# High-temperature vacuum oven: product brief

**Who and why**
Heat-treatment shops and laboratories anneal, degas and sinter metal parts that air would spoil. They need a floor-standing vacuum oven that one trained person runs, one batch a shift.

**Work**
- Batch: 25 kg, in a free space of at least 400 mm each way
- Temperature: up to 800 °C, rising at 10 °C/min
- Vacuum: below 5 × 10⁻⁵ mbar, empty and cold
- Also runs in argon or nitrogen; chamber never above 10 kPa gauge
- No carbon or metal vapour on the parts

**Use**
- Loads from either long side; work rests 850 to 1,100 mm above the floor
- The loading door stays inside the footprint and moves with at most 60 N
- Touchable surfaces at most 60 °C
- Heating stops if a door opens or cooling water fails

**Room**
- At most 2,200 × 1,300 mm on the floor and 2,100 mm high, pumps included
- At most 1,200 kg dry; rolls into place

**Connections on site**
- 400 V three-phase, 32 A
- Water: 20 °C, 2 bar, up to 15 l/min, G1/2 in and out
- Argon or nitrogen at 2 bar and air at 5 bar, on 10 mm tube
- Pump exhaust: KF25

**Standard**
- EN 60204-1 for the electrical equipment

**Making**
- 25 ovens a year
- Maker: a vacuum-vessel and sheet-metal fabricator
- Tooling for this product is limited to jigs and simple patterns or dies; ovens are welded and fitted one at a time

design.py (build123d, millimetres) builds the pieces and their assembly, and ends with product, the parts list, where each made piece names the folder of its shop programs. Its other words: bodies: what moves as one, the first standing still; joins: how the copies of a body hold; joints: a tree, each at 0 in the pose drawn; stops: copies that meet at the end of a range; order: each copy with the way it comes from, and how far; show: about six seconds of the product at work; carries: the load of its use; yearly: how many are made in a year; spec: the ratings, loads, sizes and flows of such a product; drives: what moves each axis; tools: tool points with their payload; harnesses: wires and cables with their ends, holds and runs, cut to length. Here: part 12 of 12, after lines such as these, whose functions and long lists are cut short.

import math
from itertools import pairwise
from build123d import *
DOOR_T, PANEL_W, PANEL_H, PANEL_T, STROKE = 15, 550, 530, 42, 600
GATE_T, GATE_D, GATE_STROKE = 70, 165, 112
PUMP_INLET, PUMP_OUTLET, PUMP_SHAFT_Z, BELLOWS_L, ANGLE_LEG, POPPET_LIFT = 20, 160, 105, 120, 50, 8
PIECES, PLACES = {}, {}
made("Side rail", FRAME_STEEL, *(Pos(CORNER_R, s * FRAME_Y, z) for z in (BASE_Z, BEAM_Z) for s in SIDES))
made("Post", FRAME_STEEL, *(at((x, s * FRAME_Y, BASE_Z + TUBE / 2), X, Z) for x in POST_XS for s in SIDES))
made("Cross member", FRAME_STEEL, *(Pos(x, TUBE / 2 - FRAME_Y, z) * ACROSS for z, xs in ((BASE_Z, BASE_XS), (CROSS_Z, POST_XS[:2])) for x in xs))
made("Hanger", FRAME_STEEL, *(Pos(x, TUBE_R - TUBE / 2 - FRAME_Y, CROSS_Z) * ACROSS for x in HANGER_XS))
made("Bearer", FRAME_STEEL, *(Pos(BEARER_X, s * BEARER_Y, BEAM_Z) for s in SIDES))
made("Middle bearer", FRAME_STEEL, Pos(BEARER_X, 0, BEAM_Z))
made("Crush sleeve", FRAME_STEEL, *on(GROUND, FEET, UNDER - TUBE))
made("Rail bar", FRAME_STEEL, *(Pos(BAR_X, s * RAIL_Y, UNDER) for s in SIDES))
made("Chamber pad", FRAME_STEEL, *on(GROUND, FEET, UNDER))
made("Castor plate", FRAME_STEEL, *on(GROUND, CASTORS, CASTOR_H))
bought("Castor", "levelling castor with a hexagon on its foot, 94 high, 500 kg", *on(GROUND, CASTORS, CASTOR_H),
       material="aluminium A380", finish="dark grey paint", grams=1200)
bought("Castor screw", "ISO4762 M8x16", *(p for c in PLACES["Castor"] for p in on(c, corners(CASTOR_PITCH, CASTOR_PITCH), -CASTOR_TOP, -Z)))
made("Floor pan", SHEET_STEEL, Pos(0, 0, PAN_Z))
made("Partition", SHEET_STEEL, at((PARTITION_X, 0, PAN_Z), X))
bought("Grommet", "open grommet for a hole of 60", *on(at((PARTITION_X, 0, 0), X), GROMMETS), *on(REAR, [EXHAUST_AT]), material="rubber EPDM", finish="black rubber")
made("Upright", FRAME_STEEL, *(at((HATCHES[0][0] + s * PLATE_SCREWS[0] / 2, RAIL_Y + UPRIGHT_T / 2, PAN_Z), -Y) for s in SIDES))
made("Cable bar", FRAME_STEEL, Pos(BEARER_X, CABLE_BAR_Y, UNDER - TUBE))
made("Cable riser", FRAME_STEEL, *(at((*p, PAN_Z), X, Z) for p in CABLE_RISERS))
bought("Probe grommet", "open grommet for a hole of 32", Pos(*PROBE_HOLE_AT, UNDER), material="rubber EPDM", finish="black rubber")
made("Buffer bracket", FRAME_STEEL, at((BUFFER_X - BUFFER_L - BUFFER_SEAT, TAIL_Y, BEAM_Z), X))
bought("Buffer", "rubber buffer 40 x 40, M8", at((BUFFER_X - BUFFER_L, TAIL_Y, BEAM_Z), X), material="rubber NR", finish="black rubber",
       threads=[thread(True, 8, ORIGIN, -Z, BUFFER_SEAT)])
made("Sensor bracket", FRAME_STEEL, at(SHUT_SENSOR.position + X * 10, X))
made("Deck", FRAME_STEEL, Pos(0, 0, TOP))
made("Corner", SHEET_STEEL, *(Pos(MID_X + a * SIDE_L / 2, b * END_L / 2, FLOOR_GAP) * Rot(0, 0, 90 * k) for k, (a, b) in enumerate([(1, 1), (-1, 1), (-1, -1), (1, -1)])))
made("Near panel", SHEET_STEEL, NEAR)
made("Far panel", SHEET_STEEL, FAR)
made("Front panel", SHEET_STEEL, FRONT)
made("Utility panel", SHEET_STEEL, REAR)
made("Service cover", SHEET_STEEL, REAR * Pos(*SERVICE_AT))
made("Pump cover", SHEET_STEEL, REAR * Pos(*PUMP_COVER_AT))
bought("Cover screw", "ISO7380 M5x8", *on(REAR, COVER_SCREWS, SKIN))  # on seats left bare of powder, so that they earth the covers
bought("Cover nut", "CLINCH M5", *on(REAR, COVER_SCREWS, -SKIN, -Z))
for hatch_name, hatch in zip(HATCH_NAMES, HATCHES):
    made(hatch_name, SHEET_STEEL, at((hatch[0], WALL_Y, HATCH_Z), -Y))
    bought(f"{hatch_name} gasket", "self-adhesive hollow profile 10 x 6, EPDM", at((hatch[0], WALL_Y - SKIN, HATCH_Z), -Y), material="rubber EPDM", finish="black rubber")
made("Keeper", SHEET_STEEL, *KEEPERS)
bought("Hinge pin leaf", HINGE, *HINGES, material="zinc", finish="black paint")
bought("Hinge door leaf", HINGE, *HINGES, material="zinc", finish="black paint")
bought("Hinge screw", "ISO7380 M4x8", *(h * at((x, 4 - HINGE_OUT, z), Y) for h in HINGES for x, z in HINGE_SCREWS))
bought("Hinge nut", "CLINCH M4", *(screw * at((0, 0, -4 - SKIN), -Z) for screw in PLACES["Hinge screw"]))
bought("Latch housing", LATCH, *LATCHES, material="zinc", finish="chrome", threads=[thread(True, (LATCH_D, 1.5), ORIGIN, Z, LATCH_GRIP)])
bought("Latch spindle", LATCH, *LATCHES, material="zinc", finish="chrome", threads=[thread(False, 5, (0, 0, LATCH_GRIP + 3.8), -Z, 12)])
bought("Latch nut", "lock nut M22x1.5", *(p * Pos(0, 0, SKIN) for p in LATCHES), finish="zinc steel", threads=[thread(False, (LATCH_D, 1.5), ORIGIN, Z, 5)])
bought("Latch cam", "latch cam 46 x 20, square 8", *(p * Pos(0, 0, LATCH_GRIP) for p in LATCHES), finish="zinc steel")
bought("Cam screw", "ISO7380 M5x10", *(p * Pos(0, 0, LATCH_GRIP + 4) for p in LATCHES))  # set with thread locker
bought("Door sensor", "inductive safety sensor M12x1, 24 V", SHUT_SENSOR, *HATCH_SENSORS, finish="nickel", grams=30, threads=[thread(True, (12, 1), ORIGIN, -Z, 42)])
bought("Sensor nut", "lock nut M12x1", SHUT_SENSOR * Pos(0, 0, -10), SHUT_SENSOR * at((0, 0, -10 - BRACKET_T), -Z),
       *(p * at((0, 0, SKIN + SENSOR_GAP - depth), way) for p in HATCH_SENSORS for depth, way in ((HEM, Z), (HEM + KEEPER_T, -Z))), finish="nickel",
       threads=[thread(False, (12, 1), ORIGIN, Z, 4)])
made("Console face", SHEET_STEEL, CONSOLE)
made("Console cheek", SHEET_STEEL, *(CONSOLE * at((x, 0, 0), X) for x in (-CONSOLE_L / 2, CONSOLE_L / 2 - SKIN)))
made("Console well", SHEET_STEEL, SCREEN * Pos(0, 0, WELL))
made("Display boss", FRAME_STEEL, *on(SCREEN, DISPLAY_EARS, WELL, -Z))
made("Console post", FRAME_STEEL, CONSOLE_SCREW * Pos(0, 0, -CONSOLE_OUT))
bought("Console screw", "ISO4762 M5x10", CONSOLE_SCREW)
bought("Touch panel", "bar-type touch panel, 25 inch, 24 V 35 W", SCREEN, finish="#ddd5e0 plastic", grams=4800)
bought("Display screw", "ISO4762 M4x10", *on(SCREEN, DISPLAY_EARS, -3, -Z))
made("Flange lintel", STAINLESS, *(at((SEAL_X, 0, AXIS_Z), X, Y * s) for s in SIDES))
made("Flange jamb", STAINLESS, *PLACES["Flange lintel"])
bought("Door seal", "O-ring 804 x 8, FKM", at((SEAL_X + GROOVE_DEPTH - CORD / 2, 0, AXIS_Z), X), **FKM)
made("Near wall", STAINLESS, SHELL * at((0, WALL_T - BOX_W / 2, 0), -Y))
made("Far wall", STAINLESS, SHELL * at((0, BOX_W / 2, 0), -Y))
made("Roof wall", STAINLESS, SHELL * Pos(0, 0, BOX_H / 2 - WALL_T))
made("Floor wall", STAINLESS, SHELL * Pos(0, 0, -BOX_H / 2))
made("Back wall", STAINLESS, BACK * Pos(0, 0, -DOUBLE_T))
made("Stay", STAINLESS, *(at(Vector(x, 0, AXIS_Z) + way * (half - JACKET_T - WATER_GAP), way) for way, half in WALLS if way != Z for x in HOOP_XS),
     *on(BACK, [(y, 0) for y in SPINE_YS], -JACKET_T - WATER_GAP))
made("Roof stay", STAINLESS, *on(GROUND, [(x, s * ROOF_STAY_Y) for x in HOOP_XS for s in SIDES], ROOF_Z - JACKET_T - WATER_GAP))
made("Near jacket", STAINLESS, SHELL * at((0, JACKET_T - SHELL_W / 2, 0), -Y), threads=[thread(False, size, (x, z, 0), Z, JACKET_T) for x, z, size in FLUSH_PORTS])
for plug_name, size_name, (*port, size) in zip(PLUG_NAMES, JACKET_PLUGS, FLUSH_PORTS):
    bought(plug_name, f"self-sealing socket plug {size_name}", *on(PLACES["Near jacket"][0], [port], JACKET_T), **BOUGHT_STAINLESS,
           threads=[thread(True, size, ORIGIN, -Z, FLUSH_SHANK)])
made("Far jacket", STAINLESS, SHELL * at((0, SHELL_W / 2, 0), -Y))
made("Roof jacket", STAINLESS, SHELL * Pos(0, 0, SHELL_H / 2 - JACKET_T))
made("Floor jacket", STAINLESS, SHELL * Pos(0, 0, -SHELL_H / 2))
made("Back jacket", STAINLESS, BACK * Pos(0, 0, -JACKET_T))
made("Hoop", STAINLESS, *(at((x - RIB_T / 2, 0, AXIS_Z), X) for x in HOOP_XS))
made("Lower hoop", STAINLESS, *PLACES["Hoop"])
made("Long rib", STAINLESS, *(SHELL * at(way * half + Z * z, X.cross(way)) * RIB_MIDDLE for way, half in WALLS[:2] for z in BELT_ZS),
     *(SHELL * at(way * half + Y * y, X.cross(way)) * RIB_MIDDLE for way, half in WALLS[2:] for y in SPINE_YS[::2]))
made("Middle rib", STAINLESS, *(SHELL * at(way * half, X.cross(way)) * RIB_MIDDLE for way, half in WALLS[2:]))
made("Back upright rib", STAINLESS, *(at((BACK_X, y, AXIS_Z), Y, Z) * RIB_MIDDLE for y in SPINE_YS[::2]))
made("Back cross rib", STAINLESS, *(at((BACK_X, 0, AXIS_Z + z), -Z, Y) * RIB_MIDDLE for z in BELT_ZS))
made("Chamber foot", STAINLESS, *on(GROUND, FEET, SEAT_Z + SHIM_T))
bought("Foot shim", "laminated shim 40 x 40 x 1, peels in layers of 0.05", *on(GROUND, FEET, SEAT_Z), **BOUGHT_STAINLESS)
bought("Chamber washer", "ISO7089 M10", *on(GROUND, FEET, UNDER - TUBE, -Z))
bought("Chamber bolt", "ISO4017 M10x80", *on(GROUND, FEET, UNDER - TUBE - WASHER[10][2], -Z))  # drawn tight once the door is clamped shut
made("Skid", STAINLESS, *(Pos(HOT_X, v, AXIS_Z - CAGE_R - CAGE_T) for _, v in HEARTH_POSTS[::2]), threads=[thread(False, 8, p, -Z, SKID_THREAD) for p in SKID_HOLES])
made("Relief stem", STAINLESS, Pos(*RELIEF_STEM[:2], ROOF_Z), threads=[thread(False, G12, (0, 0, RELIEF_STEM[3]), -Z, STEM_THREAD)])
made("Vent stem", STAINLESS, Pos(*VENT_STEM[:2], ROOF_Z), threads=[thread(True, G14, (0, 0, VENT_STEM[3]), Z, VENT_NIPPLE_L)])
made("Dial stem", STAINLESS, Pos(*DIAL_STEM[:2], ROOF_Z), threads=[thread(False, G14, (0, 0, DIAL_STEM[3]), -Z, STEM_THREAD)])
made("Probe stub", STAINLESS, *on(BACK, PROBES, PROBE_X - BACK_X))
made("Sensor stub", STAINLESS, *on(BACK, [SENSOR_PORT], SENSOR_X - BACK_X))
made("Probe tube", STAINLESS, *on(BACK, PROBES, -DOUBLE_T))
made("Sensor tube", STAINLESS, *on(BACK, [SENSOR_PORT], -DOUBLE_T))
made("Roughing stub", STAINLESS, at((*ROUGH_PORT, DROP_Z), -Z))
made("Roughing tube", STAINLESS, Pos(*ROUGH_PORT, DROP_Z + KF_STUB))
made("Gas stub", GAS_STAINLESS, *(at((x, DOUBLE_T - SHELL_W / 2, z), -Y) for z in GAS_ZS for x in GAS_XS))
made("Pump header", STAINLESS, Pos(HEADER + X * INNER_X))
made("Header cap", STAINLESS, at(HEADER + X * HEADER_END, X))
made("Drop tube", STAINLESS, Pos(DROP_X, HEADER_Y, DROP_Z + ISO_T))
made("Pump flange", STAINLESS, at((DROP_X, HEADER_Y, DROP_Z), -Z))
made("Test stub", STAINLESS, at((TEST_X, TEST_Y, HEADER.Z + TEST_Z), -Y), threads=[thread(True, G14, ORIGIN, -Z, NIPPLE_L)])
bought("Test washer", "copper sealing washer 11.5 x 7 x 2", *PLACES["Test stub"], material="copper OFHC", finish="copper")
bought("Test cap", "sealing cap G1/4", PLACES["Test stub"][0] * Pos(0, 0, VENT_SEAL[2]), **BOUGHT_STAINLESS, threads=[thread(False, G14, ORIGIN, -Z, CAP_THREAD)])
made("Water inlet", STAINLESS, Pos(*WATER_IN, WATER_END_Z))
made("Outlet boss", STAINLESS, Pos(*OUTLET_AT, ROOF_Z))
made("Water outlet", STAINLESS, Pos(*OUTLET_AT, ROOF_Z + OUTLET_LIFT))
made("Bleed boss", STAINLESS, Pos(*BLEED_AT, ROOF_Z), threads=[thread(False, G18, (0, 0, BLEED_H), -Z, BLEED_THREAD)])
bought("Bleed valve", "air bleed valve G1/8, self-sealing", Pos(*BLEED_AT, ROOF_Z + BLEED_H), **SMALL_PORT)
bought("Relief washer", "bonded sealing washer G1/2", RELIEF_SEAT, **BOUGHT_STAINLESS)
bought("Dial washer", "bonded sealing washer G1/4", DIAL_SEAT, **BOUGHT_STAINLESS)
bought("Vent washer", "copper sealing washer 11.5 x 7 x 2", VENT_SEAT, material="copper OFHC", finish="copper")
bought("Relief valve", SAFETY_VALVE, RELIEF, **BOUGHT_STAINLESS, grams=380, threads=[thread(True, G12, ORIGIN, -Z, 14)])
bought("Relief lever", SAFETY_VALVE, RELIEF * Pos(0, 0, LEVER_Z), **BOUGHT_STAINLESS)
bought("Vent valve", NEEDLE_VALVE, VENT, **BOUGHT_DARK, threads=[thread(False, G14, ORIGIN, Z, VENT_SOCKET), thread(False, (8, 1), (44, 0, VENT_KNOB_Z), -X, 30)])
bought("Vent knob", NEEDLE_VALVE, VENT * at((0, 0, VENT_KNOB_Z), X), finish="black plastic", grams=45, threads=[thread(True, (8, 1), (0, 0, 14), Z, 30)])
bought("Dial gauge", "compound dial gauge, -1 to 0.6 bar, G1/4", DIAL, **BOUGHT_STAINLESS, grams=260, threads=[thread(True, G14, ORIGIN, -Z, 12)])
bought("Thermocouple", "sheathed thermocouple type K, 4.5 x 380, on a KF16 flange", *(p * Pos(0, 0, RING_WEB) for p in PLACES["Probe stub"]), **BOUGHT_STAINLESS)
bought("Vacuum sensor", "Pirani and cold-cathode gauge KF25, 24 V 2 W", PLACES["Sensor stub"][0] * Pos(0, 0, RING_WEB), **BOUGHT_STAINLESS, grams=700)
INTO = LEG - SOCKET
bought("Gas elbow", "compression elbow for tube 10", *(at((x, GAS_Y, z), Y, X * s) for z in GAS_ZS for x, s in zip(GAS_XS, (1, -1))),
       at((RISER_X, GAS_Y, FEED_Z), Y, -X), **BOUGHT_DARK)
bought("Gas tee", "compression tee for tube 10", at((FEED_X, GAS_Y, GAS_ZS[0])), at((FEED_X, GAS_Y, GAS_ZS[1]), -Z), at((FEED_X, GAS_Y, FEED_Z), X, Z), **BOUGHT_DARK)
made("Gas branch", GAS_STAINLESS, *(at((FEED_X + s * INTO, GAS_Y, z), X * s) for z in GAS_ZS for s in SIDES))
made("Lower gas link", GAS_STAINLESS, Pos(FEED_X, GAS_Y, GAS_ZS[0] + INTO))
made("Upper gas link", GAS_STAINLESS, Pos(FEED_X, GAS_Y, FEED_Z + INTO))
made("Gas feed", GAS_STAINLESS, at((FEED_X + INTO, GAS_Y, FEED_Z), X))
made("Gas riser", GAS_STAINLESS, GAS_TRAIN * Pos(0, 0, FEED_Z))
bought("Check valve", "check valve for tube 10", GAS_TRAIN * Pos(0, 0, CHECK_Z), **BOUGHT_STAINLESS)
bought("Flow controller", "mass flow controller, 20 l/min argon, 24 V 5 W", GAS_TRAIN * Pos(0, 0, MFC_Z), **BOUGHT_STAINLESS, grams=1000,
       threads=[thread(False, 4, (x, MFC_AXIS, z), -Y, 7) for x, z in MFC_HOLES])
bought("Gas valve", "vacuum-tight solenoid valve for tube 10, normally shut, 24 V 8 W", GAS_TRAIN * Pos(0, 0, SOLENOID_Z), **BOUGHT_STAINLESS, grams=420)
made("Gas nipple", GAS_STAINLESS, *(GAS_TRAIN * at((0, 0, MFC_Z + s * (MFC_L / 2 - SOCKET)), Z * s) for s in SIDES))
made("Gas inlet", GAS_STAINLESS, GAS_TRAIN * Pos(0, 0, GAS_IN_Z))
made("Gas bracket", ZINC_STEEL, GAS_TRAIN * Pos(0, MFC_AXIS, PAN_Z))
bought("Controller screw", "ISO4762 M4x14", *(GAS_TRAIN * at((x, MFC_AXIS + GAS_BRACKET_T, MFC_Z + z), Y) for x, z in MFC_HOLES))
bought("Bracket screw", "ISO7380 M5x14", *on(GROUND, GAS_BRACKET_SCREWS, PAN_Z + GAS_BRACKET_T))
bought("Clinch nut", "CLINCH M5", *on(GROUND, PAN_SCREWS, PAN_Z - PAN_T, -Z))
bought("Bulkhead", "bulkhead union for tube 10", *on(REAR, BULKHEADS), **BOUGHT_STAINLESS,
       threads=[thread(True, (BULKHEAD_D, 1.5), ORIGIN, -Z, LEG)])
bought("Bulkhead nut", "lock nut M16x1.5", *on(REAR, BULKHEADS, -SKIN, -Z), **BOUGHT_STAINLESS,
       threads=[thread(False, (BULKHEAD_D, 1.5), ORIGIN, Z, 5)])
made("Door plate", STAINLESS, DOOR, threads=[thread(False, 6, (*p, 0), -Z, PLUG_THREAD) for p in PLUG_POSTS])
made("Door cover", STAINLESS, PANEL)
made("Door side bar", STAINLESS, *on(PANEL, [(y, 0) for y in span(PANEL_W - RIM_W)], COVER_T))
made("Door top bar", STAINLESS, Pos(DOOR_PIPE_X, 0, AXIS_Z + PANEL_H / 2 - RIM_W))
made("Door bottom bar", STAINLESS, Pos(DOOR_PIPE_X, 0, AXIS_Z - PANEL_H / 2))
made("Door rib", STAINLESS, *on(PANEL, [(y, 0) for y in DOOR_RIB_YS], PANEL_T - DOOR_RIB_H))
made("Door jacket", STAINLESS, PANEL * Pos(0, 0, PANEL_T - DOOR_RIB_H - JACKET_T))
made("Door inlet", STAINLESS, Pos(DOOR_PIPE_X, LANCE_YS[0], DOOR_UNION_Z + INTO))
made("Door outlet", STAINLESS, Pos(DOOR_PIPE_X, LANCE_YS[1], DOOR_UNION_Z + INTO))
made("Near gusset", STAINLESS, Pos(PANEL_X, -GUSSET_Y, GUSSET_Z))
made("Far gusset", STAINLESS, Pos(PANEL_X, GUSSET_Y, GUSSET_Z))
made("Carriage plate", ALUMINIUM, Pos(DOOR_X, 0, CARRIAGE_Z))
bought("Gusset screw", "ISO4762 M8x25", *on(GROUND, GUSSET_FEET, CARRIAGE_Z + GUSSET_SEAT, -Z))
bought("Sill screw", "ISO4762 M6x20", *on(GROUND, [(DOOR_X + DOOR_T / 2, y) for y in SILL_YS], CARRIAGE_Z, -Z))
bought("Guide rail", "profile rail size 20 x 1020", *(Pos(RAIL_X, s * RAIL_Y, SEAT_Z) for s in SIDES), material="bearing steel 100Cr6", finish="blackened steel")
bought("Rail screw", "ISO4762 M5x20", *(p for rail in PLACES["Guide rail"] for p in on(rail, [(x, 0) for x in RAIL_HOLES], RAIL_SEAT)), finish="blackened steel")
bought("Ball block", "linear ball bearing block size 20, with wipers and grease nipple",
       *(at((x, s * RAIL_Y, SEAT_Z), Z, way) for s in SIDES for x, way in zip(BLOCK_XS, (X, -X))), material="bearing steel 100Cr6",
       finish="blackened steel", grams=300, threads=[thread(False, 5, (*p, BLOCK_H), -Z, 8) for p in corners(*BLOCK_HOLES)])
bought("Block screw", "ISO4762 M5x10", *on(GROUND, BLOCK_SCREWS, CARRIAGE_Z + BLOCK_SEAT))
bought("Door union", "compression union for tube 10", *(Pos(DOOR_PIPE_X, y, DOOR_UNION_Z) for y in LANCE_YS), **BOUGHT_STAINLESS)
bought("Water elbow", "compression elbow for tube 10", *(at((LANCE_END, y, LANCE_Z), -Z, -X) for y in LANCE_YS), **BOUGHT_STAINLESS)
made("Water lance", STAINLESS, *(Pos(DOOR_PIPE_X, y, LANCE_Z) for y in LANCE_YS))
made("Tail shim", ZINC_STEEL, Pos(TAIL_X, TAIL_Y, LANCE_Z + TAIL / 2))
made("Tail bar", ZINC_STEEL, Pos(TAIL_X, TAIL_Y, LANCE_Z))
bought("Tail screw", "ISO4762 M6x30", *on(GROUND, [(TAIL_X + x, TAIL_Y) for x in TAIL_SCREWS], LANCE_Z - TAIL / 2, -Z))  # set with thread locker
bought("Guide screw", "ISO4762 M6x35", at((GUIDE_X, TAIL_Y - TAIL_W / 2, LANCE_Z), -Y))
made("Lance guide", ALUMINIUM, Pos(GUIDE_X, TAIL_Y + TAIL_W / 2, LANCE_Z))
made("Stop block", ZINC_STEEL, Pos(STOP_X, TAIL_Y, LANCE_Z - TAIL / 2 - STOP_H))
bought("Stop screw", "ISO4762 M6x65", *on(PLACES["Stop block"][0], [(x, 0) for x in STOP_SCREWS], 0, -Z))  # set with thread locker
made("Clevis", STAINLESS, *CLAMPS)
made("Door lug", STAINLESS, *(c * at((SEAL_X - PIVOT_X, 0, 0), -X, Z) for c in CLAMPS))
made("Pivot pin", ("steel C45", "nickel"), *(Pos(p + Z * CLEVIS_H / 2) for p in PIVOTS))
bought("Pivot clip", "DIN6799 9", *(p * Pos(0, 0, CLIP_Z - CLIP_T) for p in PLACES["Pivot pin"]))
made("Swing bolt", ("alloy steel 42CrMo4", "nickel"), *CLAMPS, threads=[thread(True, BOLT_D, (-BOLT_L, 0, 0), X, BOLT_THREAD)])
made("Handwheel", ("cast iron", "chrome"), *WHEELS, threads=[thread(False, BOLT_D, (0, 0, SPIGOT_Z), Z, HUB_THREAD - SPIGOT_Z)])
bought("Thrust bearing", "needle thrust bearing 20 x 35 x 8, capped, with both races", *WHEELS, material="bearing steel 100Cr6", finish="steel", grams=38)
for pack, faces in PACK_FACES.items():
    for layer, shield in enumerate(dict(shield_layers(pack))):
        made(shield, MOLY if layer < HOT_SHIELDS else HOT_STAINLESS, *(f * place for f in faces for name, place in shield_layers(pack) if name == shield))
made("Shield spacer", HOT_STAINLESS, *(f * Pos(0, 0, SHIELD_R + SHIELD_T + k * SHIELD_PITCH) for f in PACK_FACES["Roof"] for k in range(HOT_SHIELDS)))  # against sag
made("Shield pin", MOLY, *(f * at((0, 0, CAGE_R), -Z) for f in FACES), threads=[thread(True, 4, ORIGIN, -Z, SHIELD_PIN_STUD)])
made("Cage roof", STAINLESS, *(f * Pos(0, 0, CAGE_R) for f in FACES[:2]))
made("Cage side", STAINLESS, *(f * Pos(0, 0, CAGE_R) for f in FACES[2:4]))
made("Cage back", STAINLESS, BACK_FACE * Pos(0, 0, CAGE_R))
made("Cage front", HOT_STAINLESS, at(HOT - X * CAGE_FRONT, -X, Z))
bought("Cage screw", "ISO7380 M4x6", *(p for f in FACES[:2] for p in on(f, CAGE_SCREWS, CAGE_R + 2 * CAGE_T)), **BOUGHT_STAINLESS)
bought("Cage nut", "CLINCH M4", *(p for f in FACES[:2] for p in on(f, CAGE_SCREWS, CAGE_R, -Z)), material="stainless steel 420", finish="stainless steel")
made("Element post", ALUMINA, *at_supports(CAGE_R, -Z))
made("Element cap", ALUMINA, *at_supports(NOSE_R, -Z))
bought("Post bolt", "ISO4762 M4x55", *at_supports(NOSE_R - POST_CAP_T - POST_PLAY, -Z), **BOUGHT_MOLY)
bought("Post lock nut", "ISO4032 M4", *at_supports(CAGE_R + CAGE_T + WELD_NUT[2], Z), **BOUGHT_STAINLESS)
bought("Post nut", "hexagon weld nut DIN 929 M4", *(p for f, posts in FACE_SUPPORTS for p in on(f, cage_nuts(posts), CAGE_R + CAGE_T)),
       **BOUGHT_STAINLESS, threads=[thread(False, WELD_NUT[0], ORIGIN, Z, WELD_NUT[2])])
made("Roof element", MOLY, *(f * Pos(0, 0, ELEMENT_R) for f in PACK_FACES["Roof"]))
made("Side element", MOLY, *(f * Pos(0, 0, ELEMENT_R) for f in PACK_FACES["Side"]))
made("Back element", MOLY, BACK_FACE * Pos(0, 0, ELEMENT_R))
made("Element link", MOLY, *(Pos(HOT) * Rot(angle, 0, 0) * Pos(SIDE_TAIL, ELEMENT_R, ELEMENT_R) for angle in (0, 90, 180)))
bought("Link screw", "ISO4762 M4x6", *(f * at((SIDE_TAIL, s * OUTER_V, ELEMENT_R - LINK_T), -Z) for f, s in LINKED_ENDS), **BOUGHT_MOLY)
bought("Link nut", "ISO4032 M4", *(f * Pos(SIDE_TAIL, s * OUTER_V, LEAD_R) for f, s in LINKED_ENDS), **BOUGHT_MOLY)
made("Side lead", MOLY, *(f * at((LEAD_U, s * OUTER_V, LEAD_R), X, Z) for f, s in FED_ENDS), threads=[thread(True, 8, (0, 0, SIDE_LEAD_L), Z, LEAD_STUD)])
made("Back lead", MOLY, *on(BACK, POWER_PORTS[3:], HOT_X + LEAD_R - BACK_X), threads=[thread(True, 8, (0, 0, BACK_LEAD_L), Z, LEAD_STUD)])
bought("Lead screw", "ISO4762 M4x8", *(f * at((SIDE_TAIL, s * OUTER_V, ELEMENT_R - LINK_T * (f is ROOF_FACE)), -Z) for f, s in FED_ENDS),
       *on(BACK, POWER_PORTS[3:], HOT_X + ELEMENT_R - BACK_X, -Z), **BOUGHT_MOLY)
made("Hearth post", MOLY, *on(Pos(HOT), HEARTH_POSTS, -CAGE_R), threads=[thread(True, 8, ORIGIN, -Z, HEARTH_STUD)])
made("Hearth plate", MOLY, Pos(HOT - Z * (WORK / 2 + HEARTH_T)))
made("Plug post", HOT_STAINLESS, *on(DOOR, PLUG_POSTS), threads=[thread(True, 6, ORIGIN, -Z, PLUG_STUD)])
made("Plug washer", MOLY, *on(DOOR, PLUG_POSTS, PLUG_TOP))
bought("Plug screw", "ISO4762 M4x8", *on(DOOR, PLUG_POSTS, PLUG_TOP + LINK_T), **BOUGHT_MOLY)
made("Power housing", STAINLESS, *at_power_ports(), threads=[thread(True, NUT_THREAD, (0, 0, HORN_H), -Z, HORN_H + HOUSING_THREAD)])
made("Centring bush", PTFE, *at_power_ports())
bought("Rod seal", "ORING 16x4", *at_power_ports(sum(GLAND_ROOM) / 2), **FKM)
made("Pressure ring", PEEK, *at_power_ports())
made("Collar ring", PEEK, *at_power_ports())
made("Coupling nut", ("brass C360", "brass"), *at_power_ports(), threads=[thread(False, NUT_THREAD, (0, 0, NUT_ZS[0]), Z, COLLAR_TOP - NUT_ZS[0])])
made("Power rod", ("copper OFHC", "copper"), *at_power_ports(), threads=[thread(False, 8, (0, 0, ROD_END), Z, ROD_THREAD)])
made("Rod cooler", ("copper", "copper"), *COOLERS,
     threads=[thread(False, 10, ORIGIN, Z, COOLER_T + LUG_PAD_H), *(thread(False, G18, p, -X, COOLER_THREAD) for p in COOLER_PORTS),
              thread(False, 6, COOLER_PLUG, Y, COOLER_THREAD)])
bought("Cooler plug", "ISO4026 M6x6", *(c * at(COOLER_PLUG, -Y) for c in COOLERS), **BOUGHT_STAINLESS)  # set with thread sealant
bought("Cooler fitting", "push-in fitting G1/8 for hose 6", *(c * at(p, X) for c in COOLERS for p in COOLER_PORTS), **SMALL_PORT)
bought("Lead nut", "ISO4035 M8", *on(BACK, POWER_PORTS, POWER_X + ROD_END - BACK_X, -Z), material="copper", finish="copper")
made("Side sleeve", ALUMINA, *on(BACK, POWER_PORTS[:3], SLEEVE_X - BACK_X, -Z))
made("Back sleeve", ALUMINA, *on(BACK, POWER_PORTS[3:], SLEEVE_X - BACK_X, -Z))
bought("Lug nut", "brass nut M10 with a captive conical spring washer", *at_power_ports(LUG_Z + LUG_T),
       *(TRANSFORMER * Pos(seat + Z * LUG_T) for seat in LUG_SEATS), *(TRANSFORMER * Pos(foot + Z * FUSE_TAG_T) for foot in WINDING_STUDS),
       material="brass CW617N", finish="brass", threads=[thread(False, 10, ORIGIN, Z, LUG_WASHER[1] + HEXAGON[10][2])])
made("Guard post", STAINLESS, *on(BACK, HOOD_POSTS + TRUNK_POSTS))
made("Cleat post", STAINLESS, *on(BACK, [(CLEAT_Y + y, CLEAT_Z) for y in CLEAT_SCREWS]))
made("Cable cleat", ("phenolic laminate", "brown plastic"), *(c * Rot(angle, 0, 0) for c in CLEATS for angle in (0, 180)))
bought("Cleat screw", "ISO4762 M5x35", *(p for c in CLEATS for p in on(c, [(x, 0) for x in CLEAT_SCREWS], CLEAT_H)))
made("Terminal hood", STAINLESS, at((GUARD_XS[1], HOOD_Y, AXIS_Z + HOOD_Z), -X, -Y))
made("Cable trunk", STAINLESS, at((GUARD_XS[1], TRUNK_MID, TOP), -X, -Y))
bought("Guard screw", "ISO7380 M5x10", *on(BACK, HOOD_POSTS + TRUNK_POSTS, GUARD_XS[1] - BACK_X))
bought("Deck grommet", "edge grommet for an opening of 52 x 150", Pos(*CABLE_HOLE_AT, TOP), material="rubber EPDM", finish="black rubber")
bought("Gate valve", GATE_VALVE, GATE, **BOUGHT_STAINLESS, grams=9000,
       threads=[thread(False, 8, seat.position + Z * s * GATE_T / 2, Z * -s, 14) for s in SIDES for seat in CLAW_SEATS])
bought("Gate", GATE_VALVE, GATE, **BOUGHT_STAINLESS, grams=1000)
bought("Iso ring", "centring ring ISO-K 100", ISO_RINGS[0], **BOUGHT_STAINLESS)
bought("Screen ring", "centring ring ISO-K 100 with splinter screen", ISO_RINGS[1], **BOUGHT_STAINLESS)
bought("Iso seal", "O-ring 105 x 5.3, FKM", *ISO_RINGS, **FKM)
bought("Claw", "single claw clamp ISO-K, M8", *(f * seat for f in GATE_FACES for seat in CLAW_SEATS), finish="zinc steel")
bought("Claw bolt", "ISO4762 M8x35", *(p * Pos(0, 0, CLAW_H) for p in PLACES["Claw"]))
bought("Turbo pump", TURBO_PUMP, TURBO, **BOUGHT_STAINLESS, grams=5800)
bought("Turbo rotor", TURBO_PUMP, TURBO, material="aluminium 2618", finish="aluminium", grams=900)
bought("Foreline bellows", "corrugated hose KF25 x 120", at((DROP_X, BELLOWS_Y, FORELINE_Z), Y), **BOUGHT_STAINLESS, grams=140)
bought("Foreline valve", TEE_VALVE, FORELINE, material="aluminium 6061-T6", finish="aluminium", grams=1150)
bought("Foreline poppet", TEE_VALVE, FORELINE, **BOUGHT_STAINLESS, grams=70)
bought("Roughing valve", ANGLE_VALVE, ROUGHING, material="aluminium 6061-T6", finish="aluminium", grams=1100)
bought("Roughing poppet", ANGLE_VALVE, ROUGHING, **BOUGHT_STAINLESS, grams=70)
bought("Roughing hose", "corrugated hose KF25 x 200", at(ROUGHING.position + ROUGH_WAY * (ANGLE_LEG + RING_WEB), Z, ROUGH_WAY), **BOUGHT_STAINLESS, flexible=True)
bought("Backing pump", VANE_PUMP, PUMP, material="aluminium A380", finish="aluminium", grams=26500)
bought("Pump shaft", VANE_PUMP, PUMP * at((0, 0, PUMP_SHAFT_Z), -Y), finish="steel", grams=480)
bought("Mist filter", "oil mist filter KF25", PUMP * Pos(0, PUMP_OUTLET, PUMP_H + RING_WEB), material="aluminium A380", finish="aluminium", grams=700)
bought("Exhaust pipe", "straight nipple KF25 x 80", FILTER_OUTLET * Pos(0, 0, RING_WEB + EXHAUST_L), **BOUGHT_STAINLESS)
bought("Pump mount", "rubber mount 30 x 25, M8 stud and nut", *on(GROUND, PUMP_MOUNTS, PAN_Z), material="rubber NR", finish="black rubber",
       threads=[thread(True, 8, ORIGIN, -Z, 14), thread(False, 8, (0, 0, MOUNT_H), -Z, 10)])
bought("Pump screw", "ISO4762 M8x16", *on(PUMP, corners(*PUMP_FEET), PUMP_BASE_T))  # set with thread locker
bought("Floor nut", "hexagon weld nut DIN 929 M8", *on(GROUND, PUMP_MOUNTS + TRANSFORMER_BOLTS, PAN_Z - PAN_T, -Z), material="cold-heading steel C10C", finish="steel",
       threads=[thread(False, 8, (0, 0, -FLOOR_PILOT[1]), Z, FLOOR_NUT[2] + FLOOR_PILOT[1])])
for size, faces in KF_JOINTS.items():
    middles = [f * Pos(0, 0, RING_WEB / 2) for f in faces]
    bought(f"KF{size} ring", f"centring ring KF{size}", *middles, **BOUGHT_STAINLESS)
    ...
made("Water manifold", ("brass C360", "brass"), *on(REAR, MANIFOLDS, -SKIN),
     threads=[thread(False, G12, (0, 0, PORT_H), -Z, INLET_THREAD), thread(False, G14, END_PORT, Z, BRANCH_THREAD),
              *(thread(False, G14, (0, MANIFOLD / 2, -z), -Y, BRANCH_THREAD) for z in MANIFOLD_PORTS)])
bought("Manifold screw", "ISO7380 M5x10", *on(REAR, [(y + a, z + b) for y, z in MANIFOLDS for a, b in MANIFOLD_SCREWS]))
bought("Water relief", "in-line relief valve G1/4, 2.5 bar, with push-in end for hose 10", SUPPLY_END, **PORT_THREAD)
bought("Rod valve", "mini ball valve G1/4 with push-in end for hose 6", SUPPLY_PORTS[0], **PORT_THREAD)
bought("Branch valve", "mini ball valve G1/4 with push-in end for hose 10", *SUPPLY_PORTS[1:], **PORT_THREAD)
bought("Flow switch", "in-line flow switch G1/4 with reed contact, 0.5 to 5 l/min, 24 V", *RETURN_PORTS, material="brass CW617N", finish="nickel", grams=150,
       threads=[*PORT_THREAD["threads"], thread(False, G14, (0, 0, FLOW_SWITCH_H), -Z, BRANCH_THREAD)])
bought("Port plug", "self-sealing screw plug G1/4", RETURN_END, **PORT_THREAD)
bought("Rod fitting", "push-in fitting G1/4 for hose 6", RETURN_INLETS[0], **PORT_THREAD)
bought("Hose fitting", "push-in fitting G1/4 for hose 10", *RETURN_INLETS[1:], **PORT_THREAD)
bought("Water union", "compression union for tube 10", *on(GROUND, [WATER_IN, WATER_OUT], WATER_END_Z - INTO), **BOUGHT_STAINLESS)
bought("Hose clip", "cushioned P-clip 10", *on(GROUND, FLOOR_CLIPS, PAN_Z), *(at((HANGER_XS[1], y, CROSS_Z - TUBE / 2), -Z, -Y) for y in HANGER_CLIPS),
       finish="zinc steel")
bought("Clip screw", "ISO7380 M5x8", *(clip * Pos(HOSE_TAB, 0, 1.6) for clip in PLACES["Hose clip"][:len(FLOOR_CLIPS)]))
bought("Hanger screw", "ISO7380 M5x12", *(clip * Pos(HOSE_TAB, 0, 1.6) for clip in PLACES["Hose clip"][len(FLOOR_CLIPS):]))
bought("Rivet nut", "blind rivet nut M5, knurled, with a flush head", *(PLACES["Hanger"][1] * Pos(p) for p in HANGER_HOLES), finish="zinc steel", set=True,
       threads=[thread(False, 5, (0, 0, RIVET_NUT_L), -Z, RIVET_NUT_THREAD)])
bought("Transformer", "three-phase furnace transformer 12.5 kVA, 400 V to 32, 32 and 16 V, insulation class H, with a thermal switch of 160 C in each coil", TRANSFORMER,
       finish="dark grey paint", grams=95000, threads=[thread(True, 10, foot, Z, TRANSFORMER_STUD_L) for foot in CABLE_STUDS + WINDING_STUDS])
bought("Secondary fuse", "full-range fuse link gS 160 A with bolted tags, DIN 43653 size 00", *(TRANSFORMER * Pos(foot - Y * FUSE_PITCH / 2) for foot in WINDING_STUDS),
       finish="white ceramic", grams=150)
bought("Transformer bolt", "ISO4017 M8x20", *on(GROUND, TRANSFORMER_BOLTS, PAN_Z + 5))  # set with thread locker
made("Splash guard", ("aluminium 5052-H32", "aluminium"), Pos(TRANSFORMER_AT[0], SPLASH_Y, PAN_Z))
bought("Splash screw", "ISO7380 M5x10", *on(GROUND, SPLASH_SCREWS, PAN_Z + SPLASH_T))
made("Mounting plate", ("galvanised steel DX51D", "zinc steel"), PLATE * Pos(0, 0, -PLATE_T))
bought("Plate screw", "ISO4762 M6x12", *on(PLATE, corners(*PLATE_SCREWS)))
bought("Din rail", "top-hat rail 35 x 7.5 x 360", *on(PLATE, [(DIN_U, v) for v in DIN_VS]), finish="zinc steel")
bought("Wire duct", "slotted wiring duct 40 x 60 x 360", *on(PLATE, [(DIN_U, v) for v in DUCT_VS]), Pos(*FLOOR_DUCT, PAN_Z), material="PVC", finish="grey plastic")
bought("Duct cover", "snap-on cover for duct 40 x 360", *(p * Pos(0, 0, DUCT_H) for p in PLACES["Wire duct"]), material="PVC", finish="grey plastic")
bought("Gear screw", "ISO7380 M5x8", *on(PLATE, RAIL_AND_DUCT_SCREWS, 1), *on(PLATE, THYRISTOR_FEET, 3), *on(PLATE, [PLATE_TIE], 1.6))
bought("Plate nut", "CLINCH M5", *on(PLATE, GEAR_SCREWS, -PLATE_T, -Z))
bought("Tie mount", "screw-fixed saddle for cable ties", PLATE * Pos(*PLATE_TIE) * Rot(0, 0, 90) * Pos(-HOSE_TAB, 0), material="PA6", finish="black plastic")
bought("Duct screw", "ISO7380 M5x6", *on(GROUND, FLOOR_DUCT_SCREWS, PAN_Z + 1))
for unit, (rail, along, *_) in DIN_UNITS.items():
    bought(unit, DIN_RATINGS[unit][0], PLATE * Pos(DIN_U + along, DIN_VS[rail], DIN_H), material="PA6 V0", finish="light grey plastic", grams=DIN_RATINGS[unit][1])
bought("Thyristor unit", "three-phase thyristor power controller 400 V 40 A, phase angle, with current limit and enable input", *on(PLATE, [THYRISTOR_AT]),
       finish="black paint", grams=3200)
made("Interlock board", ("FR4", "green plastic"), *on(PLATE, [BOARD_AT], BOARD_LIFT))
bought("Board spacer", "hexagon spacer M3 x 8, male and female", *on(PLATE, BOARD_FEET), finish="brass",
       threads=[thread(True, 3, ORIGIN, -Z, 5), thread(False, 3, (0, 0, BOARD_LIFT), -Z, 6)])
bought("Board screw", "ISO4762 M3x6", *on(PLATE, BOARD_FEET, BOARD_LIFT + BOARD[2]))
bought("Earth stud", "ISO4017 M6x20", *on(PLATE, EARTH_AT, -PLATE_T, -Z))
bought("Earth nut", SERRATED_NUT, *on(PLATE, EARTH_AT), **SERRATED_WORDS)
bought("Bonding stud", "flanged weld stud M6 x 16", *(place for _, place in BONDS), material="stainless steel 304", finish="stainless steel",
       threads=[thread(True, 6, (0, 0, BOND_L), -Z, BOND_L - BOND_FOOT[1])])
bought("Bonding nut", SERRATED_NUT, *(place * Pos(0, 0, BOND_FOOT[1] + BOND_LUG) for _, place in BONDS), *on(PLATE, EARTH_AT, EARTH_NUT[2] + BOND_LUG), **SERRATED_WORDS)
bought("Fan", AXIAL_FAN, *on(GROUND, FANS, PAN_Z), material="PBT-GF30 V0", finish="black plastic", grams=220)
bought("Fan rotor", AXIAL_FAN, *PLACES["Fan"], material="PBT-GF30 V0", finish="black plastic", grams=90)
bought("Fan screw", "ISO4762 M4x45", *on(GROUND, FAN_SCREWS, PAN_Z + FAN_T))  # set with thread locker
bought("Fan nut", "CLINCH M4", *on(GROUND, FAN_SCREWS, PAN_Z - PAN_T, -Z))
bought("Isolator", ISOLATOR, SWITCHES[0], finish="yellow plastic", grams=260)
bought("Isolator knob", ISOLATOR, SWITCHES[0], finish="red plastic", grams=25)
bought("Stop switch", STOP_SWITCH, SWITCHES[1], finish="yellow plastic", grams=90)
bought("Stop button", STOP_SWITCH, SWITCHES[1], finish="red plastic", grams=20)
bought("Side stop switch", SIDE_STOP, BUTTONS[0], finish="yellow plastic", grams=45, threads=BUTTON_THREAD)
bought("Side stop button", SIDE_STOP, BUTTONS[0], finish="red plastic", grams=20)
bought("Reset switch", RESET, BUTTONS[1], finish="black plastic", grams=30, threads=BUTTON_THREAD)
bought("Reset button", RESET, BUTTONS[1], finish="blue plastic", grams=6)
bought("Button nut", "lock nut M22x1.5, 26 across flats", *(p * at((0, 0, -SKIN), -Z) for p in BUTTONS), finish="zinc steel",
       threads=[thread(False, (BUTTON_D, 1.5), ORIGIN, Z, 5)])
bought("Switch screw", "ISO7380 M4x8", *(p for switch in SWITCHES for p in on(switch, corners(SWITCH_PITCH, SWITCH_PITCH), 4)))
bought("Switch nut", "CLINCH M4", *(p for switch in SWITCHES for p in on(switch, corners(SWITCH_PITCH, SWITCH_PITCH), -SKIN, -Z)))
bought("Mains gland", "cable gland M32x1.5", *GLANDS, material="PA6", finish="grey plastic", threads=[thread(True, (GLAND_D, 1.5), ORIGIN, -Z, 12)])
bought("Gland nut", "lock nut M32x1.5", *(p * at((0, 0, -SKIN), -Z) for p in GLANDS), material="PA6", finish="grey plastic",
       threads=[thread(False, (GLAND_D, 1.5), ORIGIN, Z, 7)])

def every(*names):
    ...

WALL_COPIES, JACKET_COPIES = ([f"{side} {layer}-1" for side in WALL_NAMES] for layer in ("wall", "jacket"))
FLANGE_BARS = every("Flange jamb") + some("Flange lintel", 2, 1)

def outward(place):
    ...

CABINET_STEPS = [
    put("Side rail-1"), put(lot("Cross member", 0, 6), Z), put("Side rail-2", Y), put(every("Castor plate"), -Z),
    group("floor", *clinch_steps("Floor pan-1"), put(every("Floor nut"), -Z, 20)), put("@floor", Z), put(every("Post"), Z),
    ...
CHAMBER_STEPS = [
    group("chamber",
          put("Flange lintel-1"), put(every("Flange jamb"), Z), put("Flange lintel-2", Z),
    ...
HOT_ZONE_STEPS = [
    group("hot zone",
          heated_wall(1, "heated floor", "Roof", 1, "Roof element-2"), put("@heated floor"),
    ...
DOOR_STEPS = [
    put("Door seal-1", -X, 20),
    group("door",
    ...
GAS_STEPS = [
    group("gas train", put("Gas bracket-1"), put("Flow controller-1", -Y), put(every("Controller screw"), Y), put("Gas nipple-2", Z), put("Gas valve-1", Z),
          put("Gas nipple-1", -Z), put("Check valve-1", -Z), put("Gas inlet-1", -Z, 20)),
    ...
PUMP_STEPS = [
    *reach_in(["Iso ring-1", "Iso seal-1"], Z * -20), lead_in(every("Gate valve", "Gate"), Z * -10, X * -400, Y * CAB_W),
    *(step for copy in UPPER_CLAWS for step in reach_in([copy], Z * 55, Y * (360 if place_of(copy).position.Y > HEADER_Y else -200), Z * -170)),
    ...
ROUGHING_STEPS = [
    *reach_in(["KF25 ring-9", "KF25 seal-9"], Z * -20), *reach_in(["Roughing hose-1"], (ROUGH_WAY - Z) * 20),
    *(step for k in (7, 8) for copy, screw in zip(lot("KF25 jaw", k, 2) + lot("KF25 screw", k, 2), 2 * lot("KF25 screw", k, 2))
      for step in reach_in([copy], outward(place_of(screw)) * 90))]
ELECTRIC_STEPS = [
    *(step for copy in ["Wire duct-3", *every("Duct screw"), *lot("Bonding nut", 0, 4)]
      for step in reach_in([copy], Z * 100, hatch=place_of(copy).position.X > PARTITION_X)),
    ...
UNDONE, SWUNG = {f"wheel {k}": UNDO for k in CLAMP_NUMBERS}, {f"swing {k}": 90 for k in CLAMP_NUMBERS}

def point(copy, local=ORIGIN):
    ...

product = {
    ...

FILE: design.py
    "order": CABINET_STEPS + CHAMBER_STEPS + HOT_ZONE_STEPS + DOOR_STEPS + PUMP_STEPS + ROUGHING_STEPS + GAS_STEPS + ELECTRIC_STEPS,
    "show": [
        {"move": {"latch 1": 90, "latch 2": 90, "isolator": 90, "vent": 720, **UNDONE}, "seconds": 0.8}, {"move": SWUNG, "seconds": 0.5},
        {"move": {"door": STROKE}, "seconds": 1.5},
        {"move": {"door": 0}, "seconds": 1.3}, {"move": dict.fromkeys(SWUNG, 0), "seconds": 0.5}, {"move": dict.fromkeys(["vent", *UNDONE], 0), "seconds": 0.7},
        {"move": {"roughing valve": POPPET_LIFT, "backing pump": 360, "fan 1": 360, "fan 2": 360}, "seconds": 0.3},
        {"move": {"roughing valve": 0, "backing pump": 540, "fan 1": 540, "fan 2": 540}, "seconds": 0.2},
        {"move": {"foreline valve": POPPET_LIFT, "gate": GATE_STROKE, "turbo": 1440, "backing pump": 1080, "fan 1": 1080, "fan 2": 1080}, "seconds": 0.5}],
    "spec": {
        "grams": 950000,
        "volts": 400, "watts": 13000, "range_c": [20, 900], "mbar": 1e-5, "bake_c": 60, "meets": ["argon", "nitrogen"],
        "hot": {**dict.fromkeys(every("Roof element", "Side element", "Back element"), 1140), "Transformer-1": 80, "Exhaust pipe-1": 60},
        "flows": [
            {"of": "argon", "bar": 2, "in": list(point("Bulkhead-1", (0, 0, INTO))), "out": list(point("Gas stub-1", (0, 0, 5))), "bore": 4},
            {"of": "water", "bar": 2, "in": list(point("Water union-1")), "out": list(point("Water union-2")), "bore": 6},
            {"of": "water", "bar": 2, "in": list(point("Water elbow-1", (0, 0, 8))), "out": list(point("Water elbow-2", (0, 0, 8))), "bore": 6},
            {"of": "water", "bar": 2, "in": list(point("Cooler fitting-1", (0, 0, 8))), "out": list(point("Cooler fitting-2", (0, 0, 8))), "bore": 3}],
        "vacuum": [*FLANGE_BARS, "Door plate-1", *WALL_COPIES,
                   *every("Pump header", "Header cap", "Drop tube", "Pump flange", "Roughing tube", "Roughing stub", "Test stub", "Test cap")],
        "mates": [
            *([copy, name, list(place.position), list(outward(place))] for piece, name in (("Pump flange", "ISO-K100 flange"), ("Probe stub", "KF16 flange"),
              ("Sensor stub", "KF25 flange"), ("Roughing stub", "KF25 flange"), ("Exhaust pipe", "KF25 flange")) for copy, place in zip(every(piece), PLACES[piece])),
            ["Water manifold-1", "G1/2"], ["Water manifold-2", "G1/2"], ["Relief stem-1", "G1/2"], ["Dial stem-1", "G1/4"]]},
}
